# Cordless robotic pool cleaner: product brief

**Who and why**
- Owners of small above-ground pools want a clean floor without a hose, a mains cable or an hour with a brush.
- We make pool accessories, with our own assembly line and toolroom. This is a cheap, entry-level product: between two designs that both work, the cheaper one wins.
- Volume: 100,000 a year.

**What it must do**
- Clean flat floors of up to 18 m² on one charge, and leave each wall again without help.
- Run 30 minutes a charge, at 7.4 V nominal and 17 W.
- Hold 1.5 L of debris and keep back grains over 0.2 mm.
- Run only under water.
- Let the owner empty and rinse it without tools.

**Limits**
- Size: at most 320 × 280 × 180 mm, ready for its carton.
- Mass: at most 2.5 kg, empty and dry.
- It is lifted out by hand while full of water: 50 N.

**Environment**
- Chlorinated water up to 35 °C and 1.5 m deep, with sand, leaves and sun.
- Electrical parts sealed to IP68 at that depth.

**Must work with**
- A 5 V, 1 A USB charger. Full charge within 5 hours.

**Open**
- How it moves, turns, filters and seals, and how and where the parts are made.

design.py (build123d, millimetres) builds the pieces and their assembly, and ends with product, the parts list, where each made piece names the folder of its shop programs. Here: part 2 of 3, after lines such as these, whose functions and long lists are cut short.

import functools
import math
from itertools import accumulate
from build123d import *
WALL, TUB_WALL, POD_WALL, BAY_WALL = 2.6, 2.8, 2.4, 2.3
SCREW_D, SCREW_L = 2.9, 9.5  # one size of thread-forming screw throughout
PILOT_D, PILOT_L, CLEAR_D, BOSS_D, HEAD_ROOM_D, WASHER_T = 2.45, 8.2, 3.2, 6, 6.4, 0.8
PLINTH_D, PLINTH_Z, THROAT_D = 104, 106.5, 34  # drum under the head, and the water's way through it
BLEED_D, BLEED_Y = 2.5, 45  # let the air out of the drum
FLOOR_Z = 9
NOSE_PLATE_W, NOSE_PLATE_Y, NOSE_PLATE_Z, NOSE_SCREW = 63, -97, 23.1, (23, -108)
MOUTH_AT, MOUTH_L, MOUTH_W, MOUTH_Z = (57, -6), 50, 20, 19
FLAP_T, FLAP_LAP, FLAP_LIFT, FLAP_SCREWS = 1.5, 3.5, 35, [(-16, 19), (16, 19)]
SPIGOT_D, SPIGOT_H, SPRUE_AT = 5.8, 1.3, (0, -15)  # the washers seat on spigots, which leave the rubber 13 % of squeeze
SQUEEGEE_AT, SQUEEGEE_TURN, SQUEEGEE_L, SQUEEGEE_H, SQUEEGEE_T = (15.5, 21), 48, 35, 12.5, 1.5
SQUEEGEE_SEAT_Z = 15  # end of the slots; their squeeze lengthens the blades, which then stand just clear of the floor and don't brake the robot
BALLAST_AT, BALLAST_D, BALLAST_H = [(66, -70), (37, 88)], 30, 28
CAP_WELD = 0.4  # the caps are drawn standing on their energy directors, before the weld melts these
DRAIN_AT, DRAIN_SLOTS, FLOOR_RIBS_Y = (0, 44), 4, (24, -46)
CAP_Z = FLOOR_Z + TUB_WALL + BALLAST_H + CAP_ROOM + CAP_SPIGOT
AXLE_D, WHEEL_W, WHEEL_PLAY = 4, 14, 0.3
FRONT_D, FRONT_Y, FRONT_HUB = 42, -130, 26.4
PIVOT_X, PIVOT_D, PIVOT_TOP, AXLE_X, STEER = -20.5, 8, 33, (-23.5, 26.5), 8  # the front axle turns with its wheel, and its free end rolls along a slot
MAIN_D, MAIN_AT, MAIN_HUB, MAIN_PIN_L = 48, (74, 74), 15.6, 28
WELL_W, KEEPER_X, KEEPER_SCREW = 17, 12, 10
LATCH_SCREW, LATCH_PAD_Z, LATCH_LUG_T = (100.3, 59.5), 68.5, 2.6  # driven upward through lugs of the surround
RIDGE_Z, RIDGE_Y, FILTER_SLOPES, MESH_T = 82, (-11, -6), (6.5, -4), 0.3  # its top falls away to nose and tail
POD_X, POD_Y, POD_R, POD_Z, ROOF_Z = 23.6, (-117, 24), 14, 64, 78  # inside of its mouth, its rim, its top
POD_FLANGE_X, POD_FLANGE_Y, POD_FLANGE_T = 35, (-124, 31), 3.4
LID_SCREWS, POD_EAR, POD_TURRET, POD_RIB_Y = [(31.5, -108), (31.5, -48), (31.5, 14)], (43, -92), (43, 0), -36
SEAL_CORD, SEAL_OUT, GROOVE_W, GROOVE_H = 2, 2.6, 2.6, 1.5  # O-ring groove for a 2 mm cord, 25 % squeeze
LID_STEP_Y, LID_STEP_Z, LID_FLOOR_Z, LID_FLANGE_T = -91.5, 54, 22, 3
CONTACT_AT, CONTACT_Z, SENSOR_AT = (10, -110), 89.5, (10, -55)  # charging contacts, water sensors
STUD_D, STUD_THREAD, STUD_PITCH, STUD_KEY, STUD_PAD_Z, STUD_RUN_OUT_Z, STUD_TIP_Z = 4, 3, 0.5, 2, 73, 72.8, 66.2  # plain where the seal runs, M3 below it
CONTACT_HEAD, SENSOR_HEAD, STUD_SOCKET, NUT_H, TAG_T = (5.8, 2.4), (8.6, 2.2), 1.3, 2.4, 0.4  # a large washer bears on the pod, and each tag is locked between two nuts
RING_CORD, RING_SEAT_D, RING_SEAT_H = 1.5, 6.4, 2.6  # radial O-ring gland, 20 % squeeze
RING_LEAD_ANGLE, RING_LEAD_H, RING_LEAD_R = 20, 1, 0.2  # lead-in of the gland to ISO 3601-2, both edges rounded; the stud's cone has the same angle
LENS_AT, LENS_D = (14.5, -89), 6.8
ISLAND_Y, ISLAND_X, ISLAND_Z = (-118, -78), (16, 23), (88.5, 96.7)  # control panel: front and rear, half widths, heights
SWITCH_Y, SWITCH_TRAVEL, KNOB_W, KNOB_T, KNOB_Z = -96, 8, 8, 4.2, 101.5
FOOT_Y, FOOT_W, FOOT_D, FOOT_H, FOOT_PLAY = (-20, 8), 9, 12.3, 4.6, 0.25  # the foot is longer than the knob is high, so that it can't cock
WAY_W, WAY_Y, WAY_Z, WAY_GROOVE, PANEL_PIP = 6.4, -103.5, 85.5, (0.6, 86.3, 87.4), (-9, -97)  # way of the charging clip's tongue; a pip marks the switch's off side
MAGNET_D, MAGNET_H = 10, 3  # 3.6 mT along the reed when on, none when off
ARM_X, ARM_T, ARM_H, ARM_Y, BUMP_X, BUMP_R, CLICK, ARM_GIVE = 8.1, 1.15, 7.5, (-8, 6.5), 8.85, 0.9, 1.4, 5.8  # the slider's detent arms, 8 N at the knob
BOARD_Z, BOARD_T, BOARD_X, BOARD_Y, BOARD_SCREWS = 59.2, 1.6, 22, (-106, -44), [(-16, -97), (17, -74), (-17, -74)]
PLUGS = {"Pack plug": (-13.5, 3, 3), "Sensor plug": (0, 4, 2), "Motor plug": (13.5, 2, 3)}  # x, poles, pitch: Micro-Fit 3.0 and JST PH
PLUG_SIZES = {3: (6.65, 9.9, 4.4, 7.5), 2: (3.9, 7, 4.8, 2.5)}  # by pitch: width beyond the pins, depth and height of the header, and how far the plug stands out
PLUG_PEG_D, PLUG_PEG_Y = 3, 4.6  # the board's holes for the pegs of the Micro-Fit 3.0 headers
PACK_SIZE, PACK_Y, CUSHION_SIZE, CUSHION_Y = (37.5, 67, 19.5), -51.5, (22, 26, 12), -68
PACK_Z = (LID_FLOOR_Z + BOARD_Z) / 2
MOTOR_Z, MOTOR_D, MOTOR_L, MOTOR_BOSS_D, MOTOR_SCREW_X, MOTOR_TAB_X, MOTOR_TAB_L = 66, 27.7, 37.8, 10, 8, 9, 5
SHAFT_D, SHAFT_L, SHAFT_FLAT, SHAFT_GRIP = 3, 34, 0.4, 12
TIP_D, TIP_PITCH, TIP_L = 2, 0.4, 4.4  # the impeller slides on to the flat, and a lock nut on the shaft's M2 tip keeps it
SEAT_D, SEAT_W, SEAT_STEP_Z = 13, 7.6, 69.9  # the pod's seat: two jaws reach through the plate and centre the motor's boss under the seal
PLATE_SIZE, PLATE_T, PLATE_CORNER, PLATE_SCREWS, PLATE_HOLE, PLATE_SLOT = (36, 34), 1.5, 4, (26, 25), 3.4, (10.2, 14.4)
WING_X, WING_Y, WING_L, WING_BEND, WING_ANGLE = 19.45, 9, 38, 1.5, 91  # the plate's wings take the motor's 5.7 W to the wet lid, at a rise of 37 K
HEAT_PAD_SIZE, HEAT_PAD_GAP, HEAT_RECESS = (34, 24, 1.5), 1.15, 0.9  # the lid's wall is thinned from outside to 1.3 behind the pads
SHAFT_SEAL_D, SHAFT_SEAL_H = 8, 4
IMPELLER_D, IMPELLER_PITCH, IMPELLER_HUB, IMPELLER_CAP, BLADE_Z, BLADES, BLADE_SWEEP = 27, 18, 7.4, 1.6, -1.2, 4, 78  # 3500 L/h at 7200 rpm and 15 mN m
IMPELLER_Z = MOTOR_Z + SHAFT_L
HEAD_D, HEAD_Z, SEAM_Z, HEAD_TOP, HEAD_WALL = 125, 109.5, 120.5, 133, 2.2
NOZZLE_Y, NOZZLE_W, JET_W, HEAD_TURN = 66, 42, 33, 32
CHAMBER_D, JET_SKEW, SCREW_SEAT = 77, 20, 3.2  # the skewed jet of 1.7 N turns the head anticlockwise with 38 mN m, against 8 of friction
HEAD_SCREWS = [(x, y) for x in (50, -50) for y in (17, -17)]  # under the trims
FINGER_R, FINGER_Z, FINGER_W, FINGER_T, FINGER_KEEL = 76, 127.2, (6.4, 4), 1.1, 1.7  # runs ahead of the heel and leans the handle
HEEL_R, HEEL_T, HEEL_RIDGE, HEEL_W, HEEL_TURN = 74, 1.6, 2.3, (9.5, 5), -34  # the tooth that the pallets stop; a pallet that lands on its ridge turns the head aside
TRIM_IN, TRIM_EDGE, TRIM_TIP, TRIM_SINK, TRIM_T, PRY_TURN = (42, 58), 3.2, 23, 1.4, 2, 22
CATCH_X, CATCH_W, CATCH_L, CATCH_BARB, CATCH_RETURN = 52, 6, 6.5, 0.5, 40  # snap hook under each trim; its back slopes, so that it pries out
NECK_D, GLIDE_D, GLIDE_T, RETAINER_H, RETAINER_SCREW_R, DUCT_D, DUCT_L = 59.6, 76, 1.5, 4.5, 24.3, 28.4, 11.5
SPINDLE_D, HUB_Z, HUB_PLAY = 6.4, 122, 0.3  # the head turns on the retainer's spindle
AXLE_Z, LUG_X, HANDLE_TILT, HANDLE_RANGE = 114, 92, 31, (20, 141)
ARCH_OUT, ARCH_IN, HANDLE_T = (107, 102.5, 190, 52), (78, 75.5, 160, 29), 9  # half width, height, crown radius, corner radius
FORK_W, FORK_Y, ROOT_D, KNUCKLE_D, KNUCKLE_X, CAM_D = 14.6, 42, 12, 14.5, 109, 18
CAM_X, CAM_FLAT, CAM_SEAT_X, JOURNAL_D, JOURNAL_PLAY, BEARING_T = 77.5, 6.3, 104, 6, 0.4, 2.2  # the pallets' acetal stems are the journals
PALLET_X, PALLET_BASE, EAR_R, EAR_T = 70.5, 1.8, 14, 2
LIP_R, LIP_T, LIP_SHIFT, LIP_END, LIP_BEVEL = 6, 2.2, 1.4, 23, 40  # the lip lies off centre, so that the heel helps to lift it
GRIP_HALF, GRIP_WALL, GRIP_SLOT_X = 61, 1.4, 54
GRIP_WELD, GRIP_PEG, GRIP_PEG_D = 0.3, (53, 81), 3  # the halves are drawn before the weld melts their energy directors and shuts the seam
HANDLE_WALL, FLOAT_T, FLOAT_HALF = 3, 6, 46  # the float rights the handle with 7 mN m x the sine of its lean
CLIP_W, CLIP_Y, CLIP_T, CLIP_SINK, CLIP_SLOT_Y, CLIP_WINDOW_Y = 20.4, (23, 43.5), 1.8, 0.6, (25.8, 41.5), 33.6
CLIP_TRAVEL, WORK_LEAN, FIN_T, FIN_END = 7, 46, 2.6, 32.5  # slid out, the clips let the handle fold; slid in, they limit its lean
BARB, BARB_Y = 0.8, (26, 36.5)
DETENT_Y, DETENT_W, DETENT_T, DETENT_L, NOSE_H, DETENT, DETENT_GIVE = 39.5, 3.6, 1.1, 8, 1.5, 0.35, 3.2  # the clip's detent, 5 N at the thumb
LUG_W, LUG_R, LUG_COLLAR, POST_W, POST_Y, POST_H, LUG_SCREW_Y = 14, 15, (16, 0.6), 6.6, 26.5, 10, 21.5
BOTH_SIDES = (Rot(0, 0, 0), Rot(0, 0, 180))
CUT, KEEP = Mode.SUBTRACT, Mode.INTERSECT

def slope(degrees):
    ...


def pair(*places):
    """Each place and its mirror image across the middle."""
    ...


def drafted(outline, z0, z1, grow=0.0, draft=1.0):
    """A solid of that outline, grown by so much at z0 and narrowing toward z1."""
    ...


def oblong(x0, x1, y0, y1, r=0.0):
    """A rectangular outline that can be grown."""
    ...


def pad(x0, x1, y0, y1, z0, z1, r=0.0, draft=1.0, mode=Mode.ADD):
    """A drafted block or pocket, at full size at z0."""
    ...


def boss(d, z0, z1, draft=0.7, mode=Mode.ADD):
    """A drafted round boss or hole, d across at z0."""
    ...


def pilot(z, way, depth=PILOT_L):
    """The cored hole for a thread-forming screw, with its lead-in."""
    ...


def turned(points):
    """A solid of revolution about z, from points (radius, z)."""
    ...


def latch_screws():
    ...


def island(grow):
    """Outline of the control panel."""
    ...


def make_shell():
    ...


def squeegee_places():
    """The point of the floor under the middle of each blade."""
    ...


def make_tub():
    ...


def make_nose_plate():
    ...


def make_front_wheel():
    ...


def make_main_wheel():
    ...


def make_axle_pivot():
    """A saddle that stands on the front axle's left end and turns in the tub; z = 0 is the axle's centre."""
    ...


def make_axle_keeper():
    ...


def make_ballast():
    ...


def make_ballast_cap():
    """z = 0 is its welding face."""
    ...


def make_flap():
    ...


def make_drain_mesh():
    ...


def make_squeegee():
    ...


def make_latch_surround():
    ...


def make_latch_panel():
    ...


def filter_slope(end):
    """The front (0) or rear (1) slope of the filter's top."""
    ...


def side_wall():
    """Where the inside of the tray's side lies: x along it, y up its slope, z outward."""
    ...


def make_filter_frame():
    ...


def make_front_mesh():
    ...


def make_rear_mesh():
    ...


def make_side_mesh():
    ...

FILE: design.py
def meshes():
    """The five meshes, where the frame is moulded on to them."""
    front, side, sunk = make_front_mesh(), make_side_mesh(), Pos(0, 0, -MESH_T)
    return [filter_slope(0) * sunk * front, filter_slope(0) * Rot(0, 180, 0) * front, filter_slope(1) * sunk * make_rear_mesh(), *(turn * side_wall() * side for turn in BOTH_SIDES)]


def pod_room(grow):
    return oblong(-POD_X, POD_X, *POD_Y, POD_R)(grow)


def pod_flange(grow):
    return oblong(-POD_FLANGE_X, POD_FLANGE_X, *POD_FLANGE_Y, 11)(grow)


def ring_seat():
    """The gland of a stud's O-ring with its lead-in, as a full body; z = 0 is its mouth."""
    bore = RING_SEAT_D / 2
    mouth = bore + RING_LEAD_H * slope(RING_LEAD_ANGLE)
    with BuildPart() as gland:
        with BuildSketch(Plane.XZ) as section:
            Polygon((0, -RING_SEAT_H), (bore, -RING_SEAT_H), (bore, -RING_LEAD_H), (mouth, 0), (mouth + 1, 0), (mouth + 1, 1), (0, 1), align=None)
            fillet(section.vertices().filter_by_position(Axis.Y, -RING_LEAD_H, 0).sort_by(Axis.X)[:2], RING_LEAD_R)
        revolve(axis=Axis.Z)
    return gland.part


def make_pod():
    ceiling, deck = ROOF_Z - POD_WALL, POD_Z + POD_FLANGE_T
    with BuildPart() as seat:
        boss(SEAT_D, ceiling, MOTOR_Z + 0.2)
        with Locations(*BOTH_SIDES):  # room for the motor's screws
            pad(SEAT_W / 2, SEAT_D, -SEAT_D, SEAT_D, MOTOR_Z, SEAT_STEP_Z, mode=CUT)
        boss(MOTOR_BOSS_D + 0.04, MOTOR_Z, MOTOR_Z + 2.3, 0, CUT)
        boss(MOTOR_BOSS_D + 0.6, MOTOR_Z + 0.2, MOTOR_Z + 0.5, 45, CUT)
        boss(SHAFT_SEAL_D + 0.6, MOTOR_Z, ROOF_Z - SHAFT_SEAL_H - 2, 1, CUT)
    with BuildPart() as pod:
        add(drafted(pod_room, POD_Z, ROOF_Z, POD_WALL, 1.5))
        fillet(pod.edges().group_by(Axis.Z)[-1], 2)
        add(drafted(pod_flange, POD_Z, deck))
        for x, y in pair(POD_EAR, POD_TURRET):
            pad(*sorted((x * 0.7, x + math.copysign(6, x))), y - 6, y + 6, POD_Z, deck, 5.5)
        with Locations(*pair(POD_TURRET)):
            boss(HEAD_ROOM_D + 4.4, deck - 1, ROOF_Z, 1)
            boss(HEAD_ROOM_D + 0.4, POD_Z, ceiling, 1, CUT)
        with Locations(*pair(POD_EAR, POD_TURRET)):
            boss(CLEAR_D, POD_Z, ROOF_Z, 0, CUT)
        with Locations(*pair(*LID_SCREWS)):
            boss(BOSS_D + 0.2, deck - 1, POD_Z + PILOT_L + 1.6)
            pilot(POD_Z, 1)
        add(drafted(pod_room, POD_Z, ceiling, 0, 1.5), mode=CUT)
        with BuildSketch(Plane.XY.offset(POD_Z)):  # groove of the lid seal
            add(pod_room(SEAL_OUT + GROOVE_W / 2))
            add(pod_room(SEAL_OUT - GROOVE_W / 2), mode=CUT)
        extrude(amount=GROOVE_H, mode=CUT)
        pad(-POD_X - 1, POD_X + 1, POD_RIB_Y - 0.75, POD_RIB_Y + 0.75, ceiling, ceiling - 5)
        add(seat.part)  # the water presses the shaft seal on to the floor of its bore
        boss(SHAFT_SEAL_D, ROOF_Z, ROOF_Z - SHAFT_SEAL_H - 0.4, 0, CUT)
        boss(SHAFT_SEAL_D + 0.8, ROOF_Z, ROOF_Z - 0.4, 45, CUT)
        boss(SHAFT_D + 1.2, MOTOR_Z, ROOF_Z, 0, CUT)
        with GridLocations(*PLATE_SCREWS, 2, 2):
            boss(BOSS_D, ceiling, MOTOR_Z + PLATE_T)
            pilot(MOTOR_Z + PLATE_T, 1, PILOT_L + 0.5)
        with Locations(*BOARD_SCREWS):
            boss(BOSS_D, ceiling, BOARD_Z + BOARD_T)
            pilot(BOARD_Z + BOARD_T, 1, ceiling - BOARD_Z - BOARD_T)
        with Locations(*pair(CONTACT_AT, SENSOR_AT)):
            boss(RING_SEAT_D + 3.2, ceiling, STUD_PAD_Z)
            add(Pos(0, 0, ROOF_Z) * ring_seat(), mode=CUT)
            boss(STUD_D + 0.2, ROOF_Z, STUD_PAD_Z, 0, CUT)
        with Locations(LENS_AT):
            boss(LENS_D + 3.6, ceiling, ceiling - 1.5)
            boss(LENS_D + 0.1, ROOF_Z, ceiling - 1.5, 0, CUT)
    return pod.part


def lid_form(inset):
    """The lid's cup as a full body: shallow over the front wheel, deep under pack and motor."""
    with BuildPart() as form:
        add(drafted(pod_room, POD_Z + inset, LID_STEP_Z - 2.2 + inset, 2.2 - inset, 1))
        add(drafted(oblong(-POD_X, POD_X, LID_STEP_Y, POD_Y[1], POD_R), POD_Z + inset, LID_FLOOR_Z - 2.2 + inset, 2.2 - inset, 1))
        fillet(form.edges().group_by(Axis.Z)[0], 4.2 - inset)
    return form.part


def make_pod_lid():
    with BuildPart() as recesses:
        pad(-POD_FLANGE_X, POD_FLANGE_X, -PLATE_SIZE[1] / 2, WING_Y, POD_Z - 1, FLOOR_Z, draft=-0.6)
        add(drafted(pod_room, POD_Z, FLOOR_Z - 1, 2.2 - HEAT_RECESS), mode=CUT)
    with BuildPart() as lid:
        add(lid_form(0))
        add(recesses.part, mode=CUT)
        add(drafted(pod_flange, POD_Z, POD_Z - LID_FLANGE_T))
        add(lid_form(2.2), mode=CUT)
        with Locations(*pair(*LID_SCREWS)):
            boss(CLEAR_D, POD_Z, POD_Z - LID_FLANGE_T, 0, CUT)
        for y in (PACK_Y - 20, PACK_Y + 20):  # ribs that guide the pack
            for side in (1, -1):
                pad(*sorted((side * (PACK_SIZE[0] / 2 + 0.1), side * (POD_X + 0.5))), y - 0.8, y + 0.8, LID_FLOOR_Z - 1, PACK_Z + 3, draft=0.6)
        with Locations((0, PACK_Y + PACK_SIZE[1] / 2 + 1)):  # wall that shields the pack from the motor's heat
            pad(-MOTOR_D / 2, MOTOR_D / 2, -0.9, 0.9, LID_FLOOR_Z - 1, PACK_Z + PACK_SIZE[2] / 2 + 1, draft=0.6)
    return lid.part


def make_lid_seal():
    with BuildPart() as seal:
        path = pod_room(SEAL_OUT).face().outer_wire()
        with BuildSketch(Plane(path @ 0, z_dir=path % 0)):
            Circle(SEAL_CORD / 2)
        sweep(path=path)
    return seal.part


def island_top(drop=0.0):
    """The sloping top of the control panel, lowered by so much."""
    return Plane((0, ISLAND_Y[0], ISLAND_Z[0] - drop), (1, 0, 0), (0, ISLAND_Z[0] - ISLAND_Z[1], ISLAND_Y[1] - ISLAND_Y[0]))


def island_room(wall):
    """The hollow of the control panel."""
    slot = (SWITCH_Y - KNOB_T / 2 - 0.2, SWITCH_Y + SWITCH_TRAVEL + KNOB_T / 2 + 0.2)
    with BuildPart() as room:
        add(drafted(island, ROOF_Z - 1, 104, 0.3 - wall, 1))
        split(bisect_by=island_top(wall), keep=Keep.BOTTOM)
        add(drafted(oblong(-KNOB_W / 2 - 0.2, KNOB_W / 2 + 0.2, *slot), ROOF_Z + FOOT_H + 0.1 + FOOT_PLAY, 104, wall * 0.7, -1), mode=CUT)
        add(drafted(oblong(-WAY_W / 2, WAY_W / 2, -125, WAY_Y), WAY_Z - wall, 104, wall * 0.9, -1), mode=CUT)
    return room.part


def slider_guide(grow):
    """Outline of the slider's right guide, with the peak that its detent clicks over."""
    face, off = BUMP_X + BUMP_R + 0.1 - grow, SWITCH_Y + ARM_Y[0]
    on, back = off + SWITCH_TRAVEL, face + 1 + 2 * grow
    with BuildSketch() as sketch:
        Polygon((face, off - 3 - grow), (back, off - 3 - grow), (back, ISLAND_Y[1]), (face, ISLAND_Y[1]), (face, on - 0.3), (face - 0.1 - CLICK, (off + on) / 2), (face, off + 0.3), align=None)
    return sketch.sketch


def way_groove():
    """The grooves in both sides of the charging clip's way."""
    depth, low, high = WAY_GROOVE
    return Plane.XZ.location * drafted(oblong(-WAY_W / 2 - depth, WAY_W / 2 + depth, low, high), 125, -WAY_Y + 1.5, 0.15, 0.6)


def make_control_panel():
    with BuildPart() as guides:
        add(drafted(slider_guide, ROOF_Z, 104, 0, -0.6))
        mirror(about=Plane.YZ)
    with BuildPart() as room:
        add(island_room(1.8))
        with Locations(*pair(CONTACT_AT)):
            boss(RING_SEAT_D + 2, ROOF_Z, 104, -1, CUT)
        add(guides.part, mode=CUT)
        pad(-0.7, 0.7, *ISLAND_Y, ROOF_Z + FOOT_H + 0.1 + FOOT_PLAY, 104, draft=-0.6, mode=CUT)  # rib that holds the slider's foot down
    with BuildPart() as panel:
        add(drafted(island, ROOF_Z, 104, 0.3 - slope(1), 1))
        split(bisect_by=island_top(), keep=Keep.BOTTOM)
        fillet(panel.faces().sort_by(Axis.Z)[-1].edges(), 0.8)
        add(room.part, mode=CUT)
        pad(-WAY_W / 2, WAY_W / 2, -125, WAY_Y, WAY_Z, 104, draft=-1, mode=CUT)
        add(way_groove(), mode=CUT)
        with Locations(island_top().location * Pos(PANEL_PIP[0], PANEL_PIP[1] - ISLAND_Y[0], -0.1)):
            add(turned([(0, 0), (2.4, 0), (1.6, 0.7), (0.7, 1), (0, 1)]))
        pad(-KNOB_W / 2 - 0.2, KNOB_W / 2 + 0.2, SWITCH_Y - KNOB_T / 2 - 0.1, SWITCH_Y + SWITCH_TRAVEL + KNOB_T / 2 + 0.1, ROOF_Z + FOOT_H, 104, draft=-1, mode=CUT)
        with Locations(*pair(CONTACT_AT)):
            boss(HEAD_ROOM_D, CONTACT_Z, 104, -1, CUT)
            boss(STUD_D + 0.15, CONTACT_Z + 1, ROOF_Z, -0.7, CUT)
        with Locations(LENS_AT):
            boss(LENS_D + 0.3, 88, 104, 0, CUT)
            boss(LENS_D + 2.4, ROOF_Z, ROOF_Z + 1.4, 1, CUT)
            pad(-LENS_D, 0, -3.2, 3.2, ROOF_Z, ROOF_Z + 1.4, mode=CUT)  # the lens's flange passes under the guide
    return panel.part


def make_lamp_lens():
    r = LENS_D / 2
    with BuildPart() as lens:
        add(turned([(0, -3.5), (r - 0.3, -3.5), (r, -3), (r, 0), (r + 1, 0), (r + 1, 1.2), (r, 1.2), (r - 0.2, 20), (0, 20)]))
        split(bisect_by=Plane((0, ISLAND_Y[0] - LENS_AT[1], ISLAND_Z[0] - ROOF_Z - 0.5), z_dir=island_top().z_dir), keep=Keep.BOTTOM)
        boss(LENS_D - 2.8, -3.5, 14, 1, CUT)
    return lens.part


def make_switch_slider():
    front, rear = FOOT_Y
    with BuildPart() as slider:
        pad(-KNOB_W / 2, KNOB_W / 2, -KNOB_T / 2, KNOB_T / 2, FOOT_H, KNOB_Z - ROOF_Z, 1.4, 1.2)
        fillet(slider.edges().group_by(Axis.Z)[-1], 0.9)
        boss(FOOT_D, 0, FOOT_H, 1)
        pad(-FOOT_W / 2, FOOT_W / 2, front, rear, 0, FOOT_H, 1)
        pad(-BUMP_X - BUMP_R + 0.1, BUMP_X + BUMP_R - 0.1, ARM_Y[1], rear, 0, FOOT_H, 0.5)
        for side in (1, -1):
            pad(*sorted((side * (ARM_X - ARM_T - 0.08), side * (ARM_X + 0.08))), ARM_Y[0], rear - 0.1, 0, ARM_H, draft=0.6)
        with Locations(*pair((BUMP_X, ARM_Y[0]))):
            boss(2 * BUMP_R, 0, ARM_H, 0.6)
        with Locations(*pair(((ARM_X - ARM_T + BUMP_X) / 2, ARM_Y[0]))):
            pad(-0.95, 0.95, -BUMP_R + 0.1, BUMP_R - 0.1, 0, ARM_H, draft=0.6)
        boss(MAGNET_D + 0.1, 0, MAGNET_H, 0, CUT)
        pad(1.5 - FOOT_W / 2, FOOT_W / 2 - 1.5, front + 1.5, -FOOT_D / 2 - 0.5, 0, MAGNET_H, 0.5, mode=CUT)
    return slider.part


def wing_root():
    """Where the right wing's outer face leaves its bend: x runs down the wing, z outward."""
    return Pos(WING_X, 0, -WING_BEND) * Rot(0, WING_ANGLE, 0) * Pos(0, 0, WING_BEND + PLATE_T)


def make_motor_plate():
    front = -PLATE_SIZE[1] / 2
    with BuildPart() as wings:
        pad(PLATE_SIZE[0] / 2 - 1, WING_X, front, WING_Y, 0, PLATE_T, draft=0)
        revolve(wings.faces().sort_by(Axis.X)[-1], Axis((WING_X, 0, -WING_BEND), (0, 1, 0)), WING_ANGLE)
        with Locations(wing_root()):
            pad(0, WING_L, front, WING_Y, 0, -PLATE_T, draft=0)
        mirror(about=Plane.YZ)
    with BuildPart() as plate:
        with BuildSketch():
            Rectangle(*PLATE_SIZE)
            fillet(vertices().group_by(Axis.Y)[-1], PLATE_CORNER)
            SlotOverall(*PLATE_SLOT[::-1], rotation=90, mode=CUT)
            with Locations(*pair((MOTOR_SCREW_X, 0))):
                Circle(1.35, mode=CUT)
            with GridLocations(*PLATE_SCREWS, 2, 2):
                Circle(PLATE_HOLE / 2, mode=CUT)
        extrude(amount=PLATE_T)
        add(wings.part)
    return plate.part


def make_heat_pad():
    with BuildPart() as heat_pad:
        with BuildSketch():
            RectangleRounded(*HEAT_PAD_SIZE[:2], 2)
        extrude(amount=HEAT_PAD_SIZE[2])
    return heat_pad.part


def shaft_section(z0, z1, grow=0.0):
    """A length of the motor shaft with its flat."""
    with BuildPart() as part:
        boss(SHAFT_D + 2 * grow, z0, z1, 0)
        pad(SHAFT_D / 2 - SHAFT_FLAT + grow, 3, -2, 2, z0, z1, draft=0, mode=CUT)
    return part.part


def blade_planes():
    """Upright planes through a blade from edge to edge, each as high as the left-hand helix lies there."""
    turns = (BLADE_SWEEP * (k / 6 - 0.5) for k in range(7))
    return [Rot(0, 0, turn) * Pos(0, 0, BLADE_Z - IMPELLER_PITCH * turn / 360) * Plane.XZ.location for turn in turns]


def make_impeller():
    """An axial propeller that lifts the water when it turns anticlockwise; z = 0 is the shaft's shoulder."""
    hub, tip, top = IMPELLER_HUB / 2, IMPELLER_D / 2, IMPELLER_CAP
    with BuildPart() as blade:
        for plane, t in zip(blade_planes(), (1.1, 1.3, 1.45, 1.5, 1.45, 1.3, 1.1)):
            with BuildSketch(plane):
                Polygon((hub - 1, -t * 0.6), (tip, -t * 0.4), (tip, t * 0.4), (hub - 1, t * 0.6), align=None)
        loft()
    with BuildPart() as impeller:
        add(turned([(0, -SHAFT_GRIP), (hub - 0.7, -SHAFT_GRIP), (hub - 0.3, 0.4 - SHAFT_GRIP), (hub, 2 * BLADE_Z - top), (hub - 0.06, top), (0, top)]))
        with PolarLocations(0, BLADES):
            add(blade.part)
        add(shaft_section(-SHAFT_GRIP, 0, 0.04), mode=CUT)
        boss(SHAFT_D + 0.2, -SHAFT_GRIP, -SHAFT_GRIP * 0.55, 0.6, CUT)
        boss(TIP_D + 0.2, 0, top, 0, CUT)
        boss(SHAFT_D + 0.7, -SHAFT_GRIP, 0.35 - SHAFT_GRIP, 45, CUT)
    return impeller.part


def make_glide_ring():
    with BuildPart() as glide:
        boss(GLIDE_D, 0, GLIDE_T, 2)
        boss(NECK_D + 0.5, 0, GLIDE_T, -2, CUT)
    return glide.part


def make_head_retainer():
    """The impeller's duct, with three struts that carry the head's spindle."""
    neck, duct, throat, under = NECK_D / 2, DUCT_D / 2, THROAT_D / 2, RETAINER_H - 2
    tip = HUB_Z + HUB_PLAY - PLINTH_Z
    with BuildPart() as retainer:
        add(turned([(duct + 1.6, -DUCT_L), (throat - 0.3, -DUCT_L), (throat - 0.1, under), (neck - 2, under), (neck - 1.9, 0), (neck - 0.08, 0), (neck, RETAINER_H),
                    (duct, RETAINER_H), (duct + 0.15, 2.5 - DUCT_L), (duct + 0.6, 0.9 - DUCT_L)]))
        with PolarLocations(0, 3, 30):
            pad(0, duct + 1, -1.1, 1.1, RETAINER_H, -1.5)
        boss(SPINDLE_D + 1.6, RETAINER_H, -1.5, 1)
        boss(SPINDLE_D + 0.1, RETAINER_H, tip, 0.5)
        boss(3.6, -1.5, RETAINER_H, 1, CUT)
        pilot(tip, -1, SCREW_L)
        with PolarLocations(RETAINER_SCREW_R, 3, 90):
            boss(HEAD_ROOM_D + 2.2, under, 0, 1)
            boss(HEAD_ROOM_D, RETAINER_H, 2.2, 1, CUT)
            boss(CLEAR_D, 0, 3, 0, CUT)
    return retainer.part


def head_outline(grow):
    """A circle drawn out to the nozzle, which points to +y."""
    r = HEAD_D / 2
    touch = math.atan2(NOZZLE_Y, NOZZLE_W / 2) - math.acos(r / math.hypot(NOZZLE_W / 2, NOZZLE_Y))
    side = Vector(math.cos(touch), math.sin(touch))
    start, far = side * (r + grow), NOZZLE_Y + grow
    corner = (start.X - (far - start.Y) * side.Y / side.X, far)
    with BuildSketch() as sketch:
        with BuildLine():
            Polyline(start, corner, (-corner[0], far), (-start.X, start.Y))
            ThreePointArc((-start.X, start.Y), (0, -r - grow), start)
        make_face()
    return sketch.sketch


def chamber(grow):
    """The water's room inside the head, with its skewed way to the nozzle."""
    half, start = JET_W / 2 + grow, CHAMBER_D / 2 * math.sin(math.radians(JET_SKEW))
    with BuildSketch() as sketch:
        Circle(CHAMBER_D / 2 + grow)
        Polygon(*((x - (NOZZLE_Y - y) * slope(JET_SKEW), y) for x, y in ((-half, start), (half, start), (half, NOZZLE_Y + 3), (-half, NOZZLE_Y + 3))), align=None)
    return sketch.sketch


def head_half(height, floor, way):
    """Half of the head from its seam at z = 0, with its half of chamber and nozzle."""
    with BuildPart() as room:
        add(drafted(head_outline, 0, way * (height - floor), -HEAD_WALL, 1.5))
        fillet(room.edges().group_by(Axis.Z)[-1 if way > 0 else 0], 1)
        add(drafted(chamber, 0, way * height, 1.2, -0.8), mode=CUT)
    with BuildPart() as half:
        add(drafted(head_outline, 0, way * height, 0, 1.5))
        fillet(half.edges().group_by(Axis.Z)[-1 if way > 0 else 0], 3)
        add(room.part, mode=CUT)
        add(drafted(chamber, 0, way * (height - floor), 0, 0.8), mode=CUT)
        with Locations(Pos(0, NOZZLE_Y) * Rot(0, 0, -JET_SKEW)):  # vane that holds the jet to its skew
            pad(-0.75, 0.75, -26, -3, way * (height - floor), 0, 0.5)
    return half.part


def tooth(tip, widths, flat, ridge):
    """A tooth that tapers outward from the head's rim: flat on one side of z = 0, and ridged on the other."""
    with BuildPart() as part:
        for x, width in zip((HEAD_D / 2 - 1.5, tip), widths):
            with BuildSketch(Plane.YZ.offset(x)):
                corners = [(-width / 2, 0), (0.1 - width / 2, flat), (width / 2 - 0.1, flat), (width / 2, 0), (0, ridge)]
                Polygon(*(corners if ridge > 0 else corners[::-1]), align=None)
        loft(ruled=True)
        add(turned([(0, -3), (tip - 0.4, -3), (tip - 0.1, 0), (tip - 0.4, 3), (0, 3)]), mode=KEEP)
    return part.part


def finger_root(play):
    """The tongue of the base that carries the finger, flush in a notch of the top's wall."""
    half = FINGER_W[0] / 2 + 0.2
    return drafted(oblong(HEAD_D / 2 - HEAD_WALL, HEAD_D / 2 + 1, -half, half), 0, FINGER_Z + FINGER_T + play - SEAM_Z, play)


def make_head_base():
    depth, heel, finger = SEAM_Z - HEAD_Z, AXLE_Z - SEAM_Z, FINGER_Z - SEAM_Z
    floor, hub = HEAD_WALL - depth, HUB_Z - SEAM_Z
    with BuildPart() as base:
        add(head_half(depth, HEAD_WALL, -1))
        boss(NECK_D + 6, -depth, PLINTH_Z + GLIDE_T - SEAM_Z, 2)  # rests on the glide ring until the pump lifts it
        boss(NECK_D + 0.8, floor, -depth - 3, -0.6, CUT)
        boss(SPINDLE_D + 4.6, floor, hub)
        with PolarLocations(0, 3, 90 + JET_SKEW):
            pad(0, CHAMBER_D / 2 + 0.5, -1.1, 1.1, floor, -0.8)
        boss(SPINDLE_D + HUB_PLAY + 0.1, floor, hub, 0.5, CUT)
        with Locations(*HEAD_SCREWS):
            boss(BOSS_D, 1 - depth, SCREW_SEAT - 2.2)
            pilot(SCREW_SEAT - 2.2, -1)
        with Locations((BLEED_Y, -30), (-BLEED_Y, -30)):  # flood and drain the room round the chamber
            boss(BLEED_D, floor, -depth, 0, CUT)
        with Locations(Rot(0, 0, HEEL_TURN) * Pos(0, 0, heel)):
            add(tooth(HEEL_R, HEEL_W, -HEEL_T, HEEL_RIDGE))
        add(finger_root(0) & drafted(head_outline, 0, HEAD_TOP - SEAM_Z, 0, -0.6))
        with Locations((0, 0, finger)):
            add(tooth(FINGER_R, FINGER_W, FINGER_T, -FINGER_KEEL))
        add(Solid.make_loft([Pos(0, 0, z) * oblong(HEAD_D / 2 - 1.5, x, -w, w)(0).face().outer_wire() for z, x, w in ((finger - 0.2, HEAD_D / 2 + 7.5, 1.1), (finger - FINGER_KEEL - 3, HEAD_D / 2 + 0.2, 1))], ruled=True))
    return base.part

def trim_outline(grow):
    """The crescent on the right of the head's top."""
    with BuildSketch() as sketch:
        add(head_outline(grow - TRIM_EDGE))
        with Locations((0, 2)):
            Ellipse(TRIM_IN[0] - grow, TRIM_IN[1] - grow, mode=CUT)
        with Locations((TRIM_TIP - grow + 50, 0)):
            Rectangle(100, 200, mode=KEEP)
        fillet([v for v in sketch.vertices() if v.X < TRIM_TIP + 0.5], 1.5 + grow)
    return sketch.sketch


def make_head_top():
    height = HEAD_TOP - SEAM_Z
    with BuildPart() as top:
        add(head_half(height, 3, 1))
        with BuildSketch(Plane.XY.offset(height)):
            add(trim_outline(0.15))
            mirror(about=Plane.YZ)
        extrude(amount=-TRIM_SINK, mode=CUT)
        with Locations(*HEAD_SCREWS):
            boss(HEAD_ROOM_D + 3.2, height - 2, -1, 1)
            boss(HEAD_ROOM_D + 0.1, height, SCREW_SEAT, 0.6, CUT)
            boss(HEAD_ROOM_D + 0.3, height, height - TRIM_SINK - 3, 0, CUT)
            boss(BOSS_D, -1, SCREW_SEAT - 2.2, 0, CUT)  # goes over the base's boss
            boss(CLEAR_D, 0, SCREW_SEAT, 0, CUT)
        with Locations(*BOTH_SIDES):  # window and wall for the trim's hook
            pad(CATCH_X - 0.3, CATCH_X + 1.8, -CATCH_W / 2, CATCH_W / 2, height - 2.5, height - TRIM_SINK - CATCH_L)
            pad(CATCH_X - 2.4, CATCH_X, -CATCH_W / 2 - 0.4, CATCH_W / 2 + 0.4, height - TRIM_SINK - CATCH_L, height, draft=-0.6, mode=CUT)
        with Locations((-0.5, 0)):
            add(finger_root(0.05), mode=CUT)
        with Locations(*(Rot(0, 0, turn) * Pos(0, 5.5 - HEAD_D / 2, height - 1.4) for turn in range(-16, 17, 8))):  # pips at the front edge
            Sphere(2.1, arc_size1=20, align=None)
    return top.part


def make_right_trim():
    with BuildPart() as trim:
        extrude(trim_outline(0), TRIM_T)
        fillet(trim.edges().group_by(Axis.Z)[-1], 0.9)
        with BuildSketch(Plane.XZ):
            face, under = CATCH_X - 0.05, -CATCH_L - 0.05
            crest = under - CATCH_BARB / slope(CATCH_RETURN)
            Polygon((face - 1.3, 0), (face - 1.15, crest - 1.6), (face - 0.4, crest - 1.6), (face + CATCH_BARB, crest - 0.2), (face + CATCH_BARB, crest), (face, under), (face, 0), align=None)
        hook = extrude(amount=CATCH_W / 2, both=True, mode=Mode.PRIVATE)
        add(hook & drafted(oblong(CATCH_X - 3, CATCH_X + 3, 0.2 - CATCH_W / 2, CATCH_W / 2 - 0.2), 0, -10))
        with Locations(*(place for place in HEAD_SCREWS if place[0] > 0)):  # pegs that locate it in the screw wells
            boss(HEAD_ROOM_D + 0.1, 0, -2.6, 0)
            boss(HEAD_ROOM_D + 0.1, -2.6, -2.9, 45)
            boss(HEAD_ROOM_D - 2.2, -2.9, 0, 1, CUT)
        with Locations(Rot(0, 0, PRY_TURN), Rot(0, 0, -PRY_TURN)):  # slots to pry it out
            pad(HEAD_D / 2 - TRIM_EDGE - 1.4, HEAD_D / 2, -3.5, 3.5, -1, 3, draft=0, mode=CUT)
    return trim.part


def make_left_trim():
    with BuildPart() as trim:
        add(make_right_trim())
        mirror(about=Plane.YZ, mode=Mode.REPLACE)
    return trim.part


def arch(half, top, crown, corner, foot):
    with BuildSketch() as sketch:
        with Locations((0, foot + 75)):
            Rectangle(2 * half, 150)
        with Locations((0, top - crown)):
            Circle(crown, mode=KEEP)
        fillet([v for v in sketch.vertices() if v.Y > foot + 1], corner)
    return sketch.sketch


def band(grow):
    """Outline of the handle's arch."""
    with BuildSketch() as sketch:
        add(arch(*(size + grow for size in ARCH_OUT), 0))
        add(arch(*(size - grow for size in ARCH_IN), -5), mode=CUT)
    return sketch.sketch


def long_edges(part, end):
    """The edges along the arch on its front (-1) or its back (0)."""
    return [e for e in part.edges().group_by(Axis.Z)[end] if e.center().Y > 1]


def diamond(grow):
    """Outline of a clip's detent, and of the grooves that it clicks into."""
    with BuildSketch() as sketch:
        RegularPolygon(0.9 + grow * math.sqrt(2), 4)
    return sketch.sketch


def make_handle():
    half, along = HANDLE_T / 2, Rot(0, 90, 0)
    fork = oblong(-FORK_W / 2, FORK_W / 2, -20, FORK_Y)
    with BuildPart() as channel:
        add(drafted(band, -half, half - HANDLE_WALL, -HANDLE_WALL, 1))
        with Locations(*pair((LUG_X, 0))):
            add(drafted(fork, -half, half, 1.8, -1), mode=CUT)
        pad(-120, 120, -20, ROOT_D / 2 + 0.5, -half, half, draft=-1, mode=CUT)
        with Locations(*pair((GRIP_HALF - 2, 75), (FLOAT_HALF + 1, 80))):
            pad(-0.65, 0.65, -25, 25, -half, half, draft=-1, mode=CUT)
        with Locations(*pair(GRIP_PEG)):
            boss(GRIP_PEG_D + 2.8, -half, half, -1, CUT)
    with BuildPart() as handle:
        add(drafted(band, 0, half))
        add(drafted(band, 0, -half))
        fillet(long_edges(handle, -1), 1.8)
        fillet(long_edges(handle, 0), 0.8)
        add(channel.part, mode=CUT)
        with BuildSketch(Plane.XY.offset(half)):  # grooves inside the outer and the inner bead
            add(arch(*(size - 2.4 for size in ARCH_OUT), FORK_Y - 30))
            add(arch(*(size - 3.4 for size in ARCH_OUT), 0), mode=CUT)
            add(arch(*(size + 2.9 for size in ARCH_IN), FORK_Y - 30))
            add(arch(*(size + 1.9 for size in ARCH_IN), 0), mode=CUT)
        extrude(amount=-0.6, mode=CUT)
        with Locations(*pair(GRIP_PEG)):
            for way in (1, -1):
                boss(GRIP_PEG_D + 0.1, 0, way * half, -0.7, CUT)
        outer = LUG_X + FORK_W / 2
        with Locations(along, Rot(0, -90, 0)):  # cams and knuckles
            add(turned([(0, CAM_X), (CAM_D / 2, CAM_X), (CAM_D / 2, CAM_X + 3.3), (ROOT_D / 2, CAM_X + 3.5), (ROOT_D / 2, outer + 1.2),
                        (KNUCKLE_D / 2, outer + 1.4), (KNUCKLE_D / 2, KNUCKLE_X - 0.8), (KNUCKLE_D / 2 - 0.8, KNUCKLE_X), (0, KNUCKLE_X)]))
            boss(8.4, KNUCKLE_X, CAM_SEAT_X, 0.7, CUT)
            boss(JOURNAL_D + 0.1, CAM_SEAT_X, CAM_X, 0, CUT)
        with Locations(*pair((LUG_X, 0))):  # forks, with the rails and grooves of the clips
            pad(-CLIP_W / 2 - 0.1, CLIP_W / 2 + 0.1, CLIP_Y[0] - CLIP_TRAVEL - 0.05, CLIP_Y[1] + 0.05, half - CLIP_SINK, half + 1, draft=0, mode=CUT)
            for end in (ROOT_D, -ROOT_D):
                add(drafted(fork, 0, end, 0, -0.7), mode=CUT)
                with Locations(*((FORK_W / 2 - 0.35, DETENT_Y - slid) for slid in (0, CLIP_TRAVEL))):
                    add(drafted(diamond, 0, end, 0, -0.7), mode=CUT)
        for way in (1, -1):  # faces of the cams, and the flats that key the pallets
            pad(-CAM_X, CAM_X, -CAM_D, CAM_D, 0, way * CAM_D / 2, draft=-0.6, mode=CUT)
            pad(-CAM_X - 4, CAM_X + 4, -CAM_D, -CAM_FLAT, 0, way * CAM_D / 2, draft=-0.6, mode=CUT)
    return handle.part


def pallet_outline(grow):
    """A pallet's ear and lip: y runs along the handle, and finger and heel come from -x."""
    side, back = EAR_T / 2 + grow, 90 - HANDLE_RANGE[0]
    lip = Rot(0, 0, LIP_END) * Pos(0, -LIP_SHIFT)
    with BuildSketch() as sketch:
        with Locations(lip):
            Circle(LIP_R + LIP_T + grow)
        Polygon((-side, 0), (side, 0), (side, EAR_R + grow - side), (0, EAR_R + grow), (-side, EAR_R + grow - side), align=None)
        with Locations(lip):
            Circle(LIP_R - grow, mode=CUT)
        with Locations(Rot(0, 0, LIP_END) * Pos(math.sqrt(LIP_R ** 2 - LIP_SHIFT ** 2), 0) * Rot(0, 0, LIP_BEVEL) * Pos(0, -grow)):
            Rectangle(40, 40, align=(Align.CENTER, Align.MAX), mode=CUT)
        with Locations(Rot(0, 0, -back) * Pos(0, HEEL_RIDGE + HUB_PLAY + 0.1 - grow)):  # clears the heel when the handle is folded
            Rectangle(40, 40, align=(Align.CENTER, Align.MAX), mode=CUT)
    return sketch.sketch


def make_pallet():
    """Ear and lip on a disc, and a stem that is the handle's journal; z = 0 is the cam's face."""
    stem = CAM_SEAT_X - CAM_X
    with BuildPart() as pallet:
        add(drafted(pallet_outline, 0, PALLET_X - CAM_X, 0.05, 0.6))
        boss(CAM_D, 0, -PALLET_BASE, 2)
        boss(CAM_D, 0, 3, 2)
        pad(-CAM_D, CAM_D, -CAM_FLAT - 0.05, CAM_D, 0, 3, draft=-0.6, mode=CUT)
        boss(JOURNAL_D, 0, stem, 0)
        chamfer(pallet.edges().sort_by(Axis.Z)[-1], 0.3)
        pilot(stem, -1, SCREW_L)
        boss(JOURNAL_D - 3, -PALLET_BASE, stem - SCREW_L - 1.5, 0.6, CUT)
    return pallet.part


def grip_director():
    """The energy director along both seams of a grip half's right side; the other half brings the left."""
    middle = 0.1 + GRIP_WALL / 2
    with BuildPart() as ridge:
        add(drafted(band, 0, -GRIP_WELD, middle + GRIP_WELD + 0.05, 45))
        add(drafted(band, 0, -GRIP_WELD, middle - GRIP_WELD - 0.05, -45), mode=CUT)
        pad(0.2, GRIP_SLOT_X - 3, 0, 120, 0, -1, draft=0, mode=KEEP)
    return ridge.part


def make_grip_half():
    high = HANDLE_T / 2
    with BuildPart() as room:
        add(drafted(band, 0, high, 0.1))
        with Locations((0, 0, high)), GridLocations(GRIP_HALF / 3, 0, 5, 1):  # ribs that the same shot welds to the handle
            pad(-0.6, 0.6, 0, 120, -GRIP_WELD / 2, 1, draft=-10, mode=CUT)
    with BuildPart() as grip:
        add(drafted(band, 0, high + GRIP_WALL, 0.1 + GRIP_WALL))
        fillet(long_edges(grip, -1), 2.6)
        add(room.part, mode=CUT)
        pad(-GRIP_HALF, GRIP_HALF, 0, 120, 0, 8, draft=1.5, mode=KEEP)
        with Locations(*pair((GRIP_SLOT_X, 65))):  # slots that let the water out
            pad(-2.5, 2.5, -5, 5, 0, 1, draft=0, mode=CUT)
        with Locations(*pair(GRIP_PEG)):  # pegs that locate it on the handle
            boss(GRIP_PEG_D + 0.1, high, 1, 0.7)
        add(grip_director())
    return grip.part


def float_outline():
    with BuildSketch() as sketch:
        add(band(-HANDLE_WALL - 0.3))
        Rectangle(2 * FLOAT_HALF, 300, mode=KEEP)
        fillet(sketch.vertices(), 1.5)
    return sketch.sketch


def make_float():
    with BuildPart() as foam:
        extrude(float_outline(), FLOAT_T)
    return foam.part


def clip_slot(z):
    """The slot beside a barb of the stop clip, from its plate's underside to that height."""
    return drafted(oblong(FORK_W / 2 - 0.15, FORK_W / 2 + 1.45, *CLIP_SLOT_Y), 0, z, 0, math.copysign(0.7, -z))


def on_post(y, tilt, slid):
    """The point of a clip's fin that lies on the lug's post, with the handle at that tilt and the clip slid in so far."""
    return y, POST_H / math.cos(math.radians(tilt)) - (y - slid) * slope(tilt) - HANDLE_T / 2 + CLIP_SINK


def make_stop_clip():
    """Slides in the handle's fork and meets the lug's posts; z = 0 is the underside of its plate."""
    (near, far), side, back = CLIP_Y, FORK_W / 2, CLIP_SINK - HANDLE_T - 0.1
    step = math.hypot(POST_Y, POST_H) + 0.5
    with BuildPart() as arm:
        with BuildSketch(Plane.XZ):
            Polygon((side - 1.6, 0), (side - 1.4, back - 2.2), (side - 0.3, back - 2.2), (side + BARB, back - 0.6), (side + BARB, back), (side - 0.05, back), (side - 0.15, 0), align=None)
        extrude(amount=-far)
        pad(0, CLIP_W, *BARB_Y, 0, back - 3, mode=KEEP)
    with BuildPart() as detent:
        with BuildSketch(Plane.XZ):
            Polygon((side - 0.25 - DETENT_T, 0), (side - DETENT_T, -DETENT_L), (side - 0.05, -DETENT_L), (side - 0.15, 0), align=None)
        extrude(amount=-far)
        pad(0, CLIP_W, DETENT_Y - DETENT_W / 2, DETENT_Y + DETENT_W / 2, 0, -DETENT_L, mode=KEEP)
        with Locations((side + DETENT - 0.85, DETENT_Y)):
            add(drafted(diamond, NOSE_H - DETENT_L, -DETENT_L, 0, 0) & drafted(oblong(0, 2, -2, 2), 0, -DETENT_L, 0, 0))
    with BuildPart() as fin:  # with a rib across the edge that meets the front post
        with BuildSketch(Plane.YZ):
            folded, working = ([on_post(y, *pose) for y in ys] for ys, pose in (((near + 0.1, step), (HANDLE_RANGE[0], 0)), ((step + 0.2, step + 1.5), (90 - WORK_LEAN, CLIP_TRAVEL))))
            Polygon((near, 0), *folded, *working, (FIN_END - 0.3, working[1][1]), (FIN_END, 0), align=None)
        extrude(amount=side, both=True)
        add(drafted(oblong(-FIN_T / 2, FIN_T / 2, 0, far), 0, -20, 0, 0.7) + drafted(oblong(0.2 - side, side - 0.2, 0, near + CLIP_T), 0, -20, 0, 0.7), mode=KEEP)
    with BuildPart() as clip:
        pad(-CLIP_W / 2, CLIP_W / 2, near, far, 0, CLIP_T, 0.8, 3)
        add(clip_slot(CLIP_T), mode=CUT)
        add(mirror(clip_slot(CLIP_T), Plane.YZ, mode=Mode.PRIVATE), mode=CUT)
        add([arm.part, mirror(arm.part, Plane.YZ, mode=Mode.PRIVATE), fin.part, detent.part])
        with Locations(*((0, near + 5.5 + 3.3 * k) for k in range(5))):  # thumb ribs
            pad(-4.2, 4.2, -0.7, 0.7, CLIP_T, CLIP_T + 0.6, 0.5, 15)
        pad(-2.2, 2.2, CLIP_WINDOW_Y - 0.7, CLIP_WINDOW_Y + 0.5, CLIP_T + 1, 0, draft=0, mode=CUT)
    return clip.part


def make_handle_lug():
    collar_d, collar_t = LUG_COLLAR
    half = LUG_W / 2 - collar_t
    with BuildPart() as lug:
        with BuildSketch(Plane.YZ):
            Circle(LUG_R)
        extrude(amount=half, both=True)
        pad(-half, half, -20, 20, 0, 20, draft=2, mode=KEEP)
        fillet([e for e in lug.edges() if e.center().Z > 1 and abs(e.center().X) > 1], 1.2)
        collars = Cylinder(collar_d / 2, LUG_W, rotation=(0, 90, 0), mode=Mode.PRIVATE)
        add(collars & drafted(oblong(-LUG_W / 2, LUG_W / 2, -20, 20), 0, 20))
        pad(-POST_W / 2, POST_W / 2, 3.5 - POST_Y, POST_Y - 3.5, 0, POST_H - 3.4, draft=8)
        with Locations(*BOTH_SIDES):
            pad(-POST_W / 2, POST_W / 2, POST_Y - 8, POST_Y, 0, POST_H, 1)
        with BuildSketch(Plane.YZ):
            Circle(LUG_R - BEARING_T)
        hollow = extrude(amount=LUG_W / 2, both=True, mode=Mode.PRIVATE)
        add(hollow & drafted(oblong(BEARING_T - half, half - BEARING_T, -20, 20), 0, 20, 0, 2), mode=CUT)
        pad(-1.3, 1.3, BOSS_D / 2 - LUG_SCREW_Y, LUG_SCREW_Y - BOSS_D / 2, 0, POST_H - 5.2, 0.8, mode=CUT)
        Cylinder((JOURNAL_D + JOURNAL_PLAY) / 2, LUG_W + 2, rotation=(0, 90, 0), mode=CUT)
        with Locations((0, LUG_SCREW_Y), (0, -LUG_SCREW_Y)):
            pilot(0, 1)
    return lug.part


def stud_profile(head, seat_z, thread):
    """Half the section of a stud, from its tip to the top of its domed head; z = 0 is the head's seat."""
    (d, high), tip, run_out = head, STUD_TIP_Z - seat_z, STUD_RUN_OUT_Z - seat_z
    blank, neck = (STUD_THREAD - 0.65 * STUD_PITCH) / 2, run_out + STUD_PITCH
    cone = (STUD_D / 2 - blank) / slope(RING_LEAD_ANGLE)
    return [(0, tip), (blank - 0.25, tip), (thread or blank, tip + 0.45), (thread or blank, run_out), *([(blank, run_out)] if thread else []), (blank, neck), (STUD_D / 2, neck + cone),
            (STUD_D / 2, 0), (d / 2, 0), (d / 2, 0.8), (d * 0.42, high * 0.7), (d * 0.28, high), (0, high)]


def stud(head, seat_z):
    with BuildPart() as part:
        add(turned(stud_profile(head, seat_z, STUD_THREAD / 2)))
        with BuildSketch(Plane.XY.offset(head[1])):
            RegularPolygon(STUD_KEY / 2, 6, major_radius=False)
        extrude(amount=-STUD_SOCKET, mode=CUT)
    return part.part


def make_charging_contact():
    return stud(CONTACT_HEAD, CONTACT_Z)


def make_water_sensor():
    return stud(SENSOR_HEAD, ROOF_Z)


def make_board():
    with BuildPart() as board:
        with BuildSketch():
            add(oblong(-BOARD_X, BOARD_X, *BOARD_Y, 2)(0))
            with Locations(*BOARD_SCREWS):
                Circle(CLEAR_D / 2, mode=CUT)
            with Locations(*((PLUGS[name][0], BOARD_Y[1] - PLUG_PEG_Y) for name in ("Pack plug", "Motor plug"))):
                Circle(PLUG_PEG_D / 2, mode=CUT)
        extrude(amount=BOARD_T)
    return board.part


# Bought parts
def pan_screw(d, length, head, high, point):
    with BuildPart() as screw:
        add(turned([(0, -length), (point[0] / 2, -length), (d / 2, point[1] - length), (d / 2, 0), (head / 2, 0), (head / 2, high), (0, high)]))
        fillet(screw.edges().sort_by(Axis.Z)[-1], high * 0.55)
        with Locations((0, 0, high)):  # cross recess
            Box(d, 0.6, high, mode=CUT)
            Box(0.6, d, high, mode=CUT)
    return screw.part


def make_screw():
    return pan_screw(SCREW_D, SCREW_L, 5.5, 2.4, (0.6, 2.3))


def make_motor_screw():
    return pan_screw(2.5, 4, 5, 2.1, (1.9, 0.3))


def washer(bore, outside, thickness):
    with BuildPart() as part:
        boss(outside, 0, thickness, 0)
        boss(bore, 0, thickness, 0, CUT)
    return part.part


def make_washer():
    return washer(3.2, 9, WASHER_T)


def make_small_washer():
    return washer(3.2, 7, 0.5)


def make_shaft_seal():
    with BuildPart() as seal:
        add(turned([(SHAFT_D / 2, 1), (SHAFT_D / 2 + 0.6, 0), (SHAFT_SEAL_D / 2, 0), (SHAFT_SEAL_D / 2, SHAFT_SEAL_H), (SHAFT_SEAL_D / 2 - 0.9, SHAFT_SEAL_H), (SHAFT_SEAL_D / 2 - 0.9, 1), (SHAFT_D / 2 + 0.9, 1.2), (SHAFT_D / 2 + 0.8, 3.2), (SHAFT_D / 2, 2.8)]))
    return seal.part


def make_nut():
    with BuildPart() as nut:
        with BuildSketch():
            RegularPolygon(2.75, 6, major_radius=False)
            Circle(1.5, mode=CUT)
        extrude(amount=NUT_H)
    return nut.part


def make_solder_tag():
    with BuildPart() as tag:
        with BuildSketch():
            Circle(3)
            with Locations((0, 4.5)):
                RectangleRounded(3, 9, 1)
            Circle(1.6, mode=CUT)
            with Locations((0, 7.4)):
                Circle(0.7, mode=CUT)
        extrude(amount=TAG_T)
    return tag.part


def make_stud_seal():
    with BuildPart() as seal:
        Torus((STUD_D + RING_CORD) / 2, RING_CORD / 2)
    return seal.part


def make_magnet():
    with BuildPart() as magnet:
        boss(MAGNET_D, 0, MAGNET_H, 0)
        chamfer(magnet.edges().filter_by(GeomType.CIRCLE), 0.15)
    return magnet.part


def pin(length):
    with BuildPart() as part:
        boss(AXLE_D, 0, length, 0)
        chamfer(part.edges().filter_by(GeomType.CIRCLE), 0.4)
    return part.part


def make_wheel_pin():
    return pin(MAIN_PIN_L)


def make_front_axle():
    return pin(AXLE_X[1] - AXLE_X[0])  # drawn without the grooves that bite into the wheel


def make_motor():
    with BuildPart() as motor:
        boss(MOTOR_D, 0, 5.5 - MOTOR_L, 0)
        fillet(motor.edges().sort_by(Axis.Z)[-1], 0.9)
        boss(MOTOR_D - 1, 5.5 - MOTOR_L, -MOTOR_L, 0)  # end cap
        boss(MOTOR_BOSS_D, 2, -MOTOR_L - 2.5, 0)
        boss(SHAFT_D + 0.04, 2, -MOTOR_L + 2, 0, CUT)
        with Locations(*pair((MOTOR_TAB_X, 0))):
            pad(-0.2, 0.2, -1.4, 1.4, -MOTOR_L, -MOTOR_L - MOTOR_TAB_L, draft=0)
        with Locations(*pair((MOTOR_SCREW_X, 0))):
            boss(2.5, 0, -3.5, 0, CUT)
    return motor.part


def make_motor_shaft():
    with BuildPart() as shaft:
        boss(SHAFT_D, 2.1 - MOTOR_L, SHAFT_L - SHAFT_GRIP - 1, 0)
        add(shaft_section(SHAFT_L - SHAFT_GRIP - 1, SHAFT_L))
        boss(TIP_D, SHAFT_L, SHAFT_L + TIP_L, 0)
        chamfer(shaft.edges().sort_by(Axis.Z)[-1], 0.3)
    return shaft.part


def make_impeller_nut():
    with BuildPart() as nut:
        with BuildSketch():
            RegularPolygon(2, 6, major_radius=False)
        extrude(amount=1.6)
        boss(3.8, 1.6, 2.2, 25)
        boss(TIP_D, 0, 2.2, 0, CUT)
    return nut.part


def make_battery_pack():
    with BuildPart() as pack:
        with BuildSketch(Plane.XZ):
            SlotOverall(PACK_SIZE[0], PACK_SIZE[2])
        extrude(amount=PACK_SIZE[1] / 2, both=True)
        fillet(pack.faces().filter_by(Axis.Y).edges(), 1)
    return pack.part


def make_cushion():
    with BuildPart() as cushion:
        with BuildSketch():
            RectangleRounded(*CUSHION_SIZE[:2], 2)
        extrude(amount=CUSHION_SIZE[2])
    return cushion.part


def plug(poles, pitch):
    """A side-entry header with its keyed plug in it; z = 0 is the board, y = 0 the board's edge."""
    ends, deep, high, out = PLUG_SIZES[pitch]
    width = (poles - 1) * pitch + ends
    with BuildPart() as part:
        pad(-width / 2, width / 2, -deep, 0, 0, high, draft=0)
        pad(0.6 - width / 2, width / 2 - 0.6, 0, out, 0.4, high - 0.4, draft=0)
        pad(-pitch / 2, pitch / 2, -2.5, out - 1, high - 0.4, high + pitch - 1.5, draft=0)  # its latch
    return part.part


def make_pack_plug():
    return plug(*PLUGS["Pack plug"][1:])


def make_sensor_plug():
    return plug(*PLUGS["Sensor plug"][1:])


def make_motor_plug():
    return plug(*PLUGS["Motor plug"][1:])


if __name__ == "__main__":
    DOWN = Rot(180, 0, 0)
    HEAD = Pos(0, 0, SEAM_Z) * Rot(0, 0, HEAD_TURN)
    HANDLE = Pos(0, 0, AXLE_Z) * Rot(HANDLE_TILT, 0, 0)
    ACROSS = Rot(0, 90, 0)
    TAG_Z, SPINDLE_Z = STUD_PAD_Z - WASHER_T - NUT_H - TAG_T, HUB_Z + HUB_PLAY
    CAMS = [HANDLE * Rot(0, turn, 0) for turn in (90, -90)]
    studs, keepers = pair(CONTACT_AT, SENSOR_AT), [(x + side * KEEPER_X, y) for x, y in pair(MAIN_AT) for side in (1, -1)]
    flap_screws = [(x + u, y + v) for x, y in pair(MOUTH_AT) for u, v in FLAP_SCREWS]
    drain_screws = [(DRAIN_AT[0] + u, DRAIN_AT[1] + v) for u, v in FLAP_SCREWS]
    screw, flat_washer, nut, tag, stud_seal = make_screw(), make_washer(), make_nut(), make_solder_tag(), make_stud_seal()
    main_wheel, wheel_pin, keeper, ballast, cap = make_main_wheel(), make_wheel_pin(), make_axle_keeper(), make_ballast(), make_ballast_cap()
    flap, squeegee, side_mesh, surround, panel = make_flap(), make_squeegee(), make_side_mesh(), make_latch_surround(), make_latch_panel()
    contact, sensor, motor_screw, cushion, heat_pad = make_charging_contact(), make_water_sensor(), make_motor_screw(), make_cushion(), make_heat_pad()
    grip, clip, lug, front_mesh, pallet, small_washer = make_grip_half(), make_stop_clip(), make_handle_lug(), make_front_mesh(), make_pallet(), make_small_washer()
    on_wing = wing_root() * Pos(WING_L - HEAT_PAD_SIZE[0] / 2 - 1, 0, (HEAT_PAD_GAP - HEAT_PAD_SIZE[2]) / 2)
    screws = {
        "flaps": [Pos(x, y, MOUTH_Z + SPIGOT_H + WASHER_T) for x, y in flap_screws],
        "drain": [Pos(x, y, FLOOR_Z - SPIGOT_H - WASHER_T) * DOWN for x, y in drain_screws],
        "keepers": [Pos(x, y - KEEPER_SCREW, FLOOR_Z - 2) * DOWN for x, y in keepers],
        "nose": [Pos(x, y, NOSE_PLATE_Z - WALL) * DOWN for x, y in pair(NOSE_SCREW)],
        "motor": [Pos(x * PLATE_SCREWS[0] / 2, y * PLATE_SCREWS[1] / 2, MOTOR_Z) * DOWN for x in (1, -1) for y in (1, -1)],
        "board": [Pos(x, y, BOARD_Z) * DOWN for x, y in BOARD_SCREWS],
        "lid": [Pos(x, y, POD_Z - LID_FLANGE_T) * DOWN for x, y in pair(*LID_SCREWS)],
        "pod": [Pos(*place) * DOWN for place in pair((*POD_EAR, POD_Z), (*POD_TURRET, ROOF_Z - POD_WALL))],
        "latches": [side * Pos(x, y, LATCH_PAD_Z - LATCH_LUG_T) * DOWN for side in BOTH_SIDES for x, y in latch_screws()],
        "retainer": [Rot(0, 0, 120 * k) * Pos(0, RETAINER_SCREW_R, PLINTH_Z + 2.2) for k in range(3)],
        "spindle": [Pos(0, 0, SPINDLE_Z + WASHER_T)],
        "pallets": [cam * Pos(0, 0, CAM_SEAT_X + 0.5) for cam in CAMS],
        "head": [HEAD * Pos(x, y, SCREW_SEAT) for x, y in HEAD_SCREWS],
        "lugs": [Pos(x, y * LUG_SCREW_Y, AXLE_Z - WALL) * DOWN for x in (LUG_X, -LUG_X) for y in (1, -1)],
    }
    assembly = Compound(children=[
        Location() * make_tub(),  # Tub-1
        Location() * make_nose_plate(),  # Nose plate-1
        Pos(PIVOT_X, FRONT_Y, FRONT_D / 2) * make_axle_pivot(),  # Axle pivot-1
        Pos(AXLE_X[0], FRONT_Y, FRONT_D / 2) * ACROSS * make_front_axle(),  # Front axle-1
        Pos(0, FRONT_Y, FRONT_D / 2) * ACROSS * make_front_wheel(),  # Front wheel-1
        *[Pos(x, y, MAIN_D / 2) * ACROSS * main_wheel for x, y in pair(MAIN_AT)],  # Main wheel
        *[Pos(x - MAIN_PIN_L / 2, y, MAIN_D / 2) * ACROSS * wheel_pin for x, y in pair(MAIN_AT)],  # Wheel pin
        *[Pos(x, y, FLOOR_Z) * keeper for x, y in keepers],  # Axle keeper
        *[Pos(x, y, FLOOR_Z + TUB_WALL) * ballast for x, y in pair(*BALLAST_AT)],  # Ballast
        *[Pos(x, y, CAP_Z + CAP_WELD) * cap for x, y in pair(*BALLAST_AT)],  # Ballast cap
        *[Pos(x, y, MOUTH_Z) * flap for x, y in pair(MOUTH_AT)],  # Flap
        Pos(*DRAIN_AT, FLOOR_Z - FLAP_T) * flap,  # Flap-3
        Pos(*DRAIN_AT, FLOOR_Z + TUB_WALL) * make_drain_mesh(),  # Drain mesh-1
        *[place * Pos(0, SQUEEGEE_T / 2, SQUEEGEE_SEAT_Z - SQUEEGEE_H / 2) * Rot(90, 0, 0) * squeegee for place in squeegee_places()],  # Squeegee
        Location() * make_filter_frame(),  # Filter frame-1
        *[filter_slope(0) * way_up * front_mesh for way_up in (Pos(0, 0, -MESH_T), Rot(0, 180, 0))],  # Front mesh
        filter_slope(1) * Pos(0, 0, -MESH_T) * make_rear_mesh(),  # Rear mesh-1
        *[side * side_wall() * side_mesh for side in BOTH_SIDES],  # Side mesh
        Location() * make_shell(),  # Shell-1
        *[side * surround for side in BOTH_SIDES],  # Latch surround
        *[side * panel for side in BOTH_SIDES],  # Latch panel
        Location() * make_pod(),  # Pod-1
        Location() * make_pod_lid(),  # Pod lid-1
        Pos(0, 0, POD_Z + GROOVE_H / 2) * make_lid_seal(),  # Lid seal-1
        Location() * make_control_panel(),  # Control panel-1
        Pos(*LENS_AT, ROOF_Z) * make_lamp_lens(),  # Lamp lens-1
        Pos(0, SWITCH_Y, ROOF_Z + 0.1) * make_switch_slider(),  # Switch slider-1
        Pos(0, SWITCH_Y, ROOF_Z + 0.1) * make_magnet(),  # Magnet-1
        *[Pos(x, y, CONTACT_Z) * contact for x, y in pair(CONTACT_AT)],  # Charging contact
        *[Pos(x, y, ROOF_Z) * sensor for x, y in pair(SENSOR_AT)],  # Water sensor
        *[Pos(x, y, ROOF_Z - (RING_SEAT_H + RING_LEAD_H) / 2) * stud_seal for x, y in studs],  # Stud seal
        *[Pos(x, y, TAG_Z) * tag for x, y in studs],  # Solder tag
        *[Pos(x, y, z) * nut for z in (TAG_Z + TAG_T, TAG_Z - NUT_H) for x, y in studs],  # Nut
        *[seat * Pos(0, 0, -WASHER_T) * flat_washer for seat in (*screws["flaps"], *screws["drain"], *screws["spindle"], *(Pos(x, y, STUD_PAD_Z) for x, y in studs))],  # Washer
        Pos(0, 0, ROOF_Z - SHAFT_SEAL_H - 0.4) * make_shaft_seal(),  # Shaft seal-1
        Pos(0, 0, MOTOR_Z) * make_motor(),  # Motor-1
        Pos(0, 0, MOTOR_Z) * make_motor_shaft(),  # Motor shaft-1
        Pos(0, 0, MOTOR_Z) * make_motor_plate(),  # Motor plate-1
        *[Pos(0, (WING_Y - PLATE_SIZE[1] / 2) / 2, MOTOR_Z) * side * on_wing * heat_pad for side in BOTH_SIDES],  # Heat pad
        *[Pos(x, 0, MOTOR_Z + PLATE_T) * motor_screw for x in (MOTOR_SCREW_X, -MOTOR_SCREW_X)],  # Motor screw
        Pos(0, 0, IMPELLER_Z) * make_impeller(),  # Impeller-1
        Pos(0, 0, IMPELLER_Z + IMPELLER_CAP) * make_impeller_nut(),  # Impeller nut-1
        Pos(0, 0, BOARD_Z) * make_board(),  # Board-1
        Pos(PLUGS["Pack plug"][0], BOARD_Y[1], BOARD_Z + BOARD_T) * make_pack_plug(),  # Pack plug-1
        Pos(PLUGS["Sensor plug"][0], BOARD_Y[1], BOARD_Z + BOARD_T) * make_sensor_plug(),  # Sensor plug-1
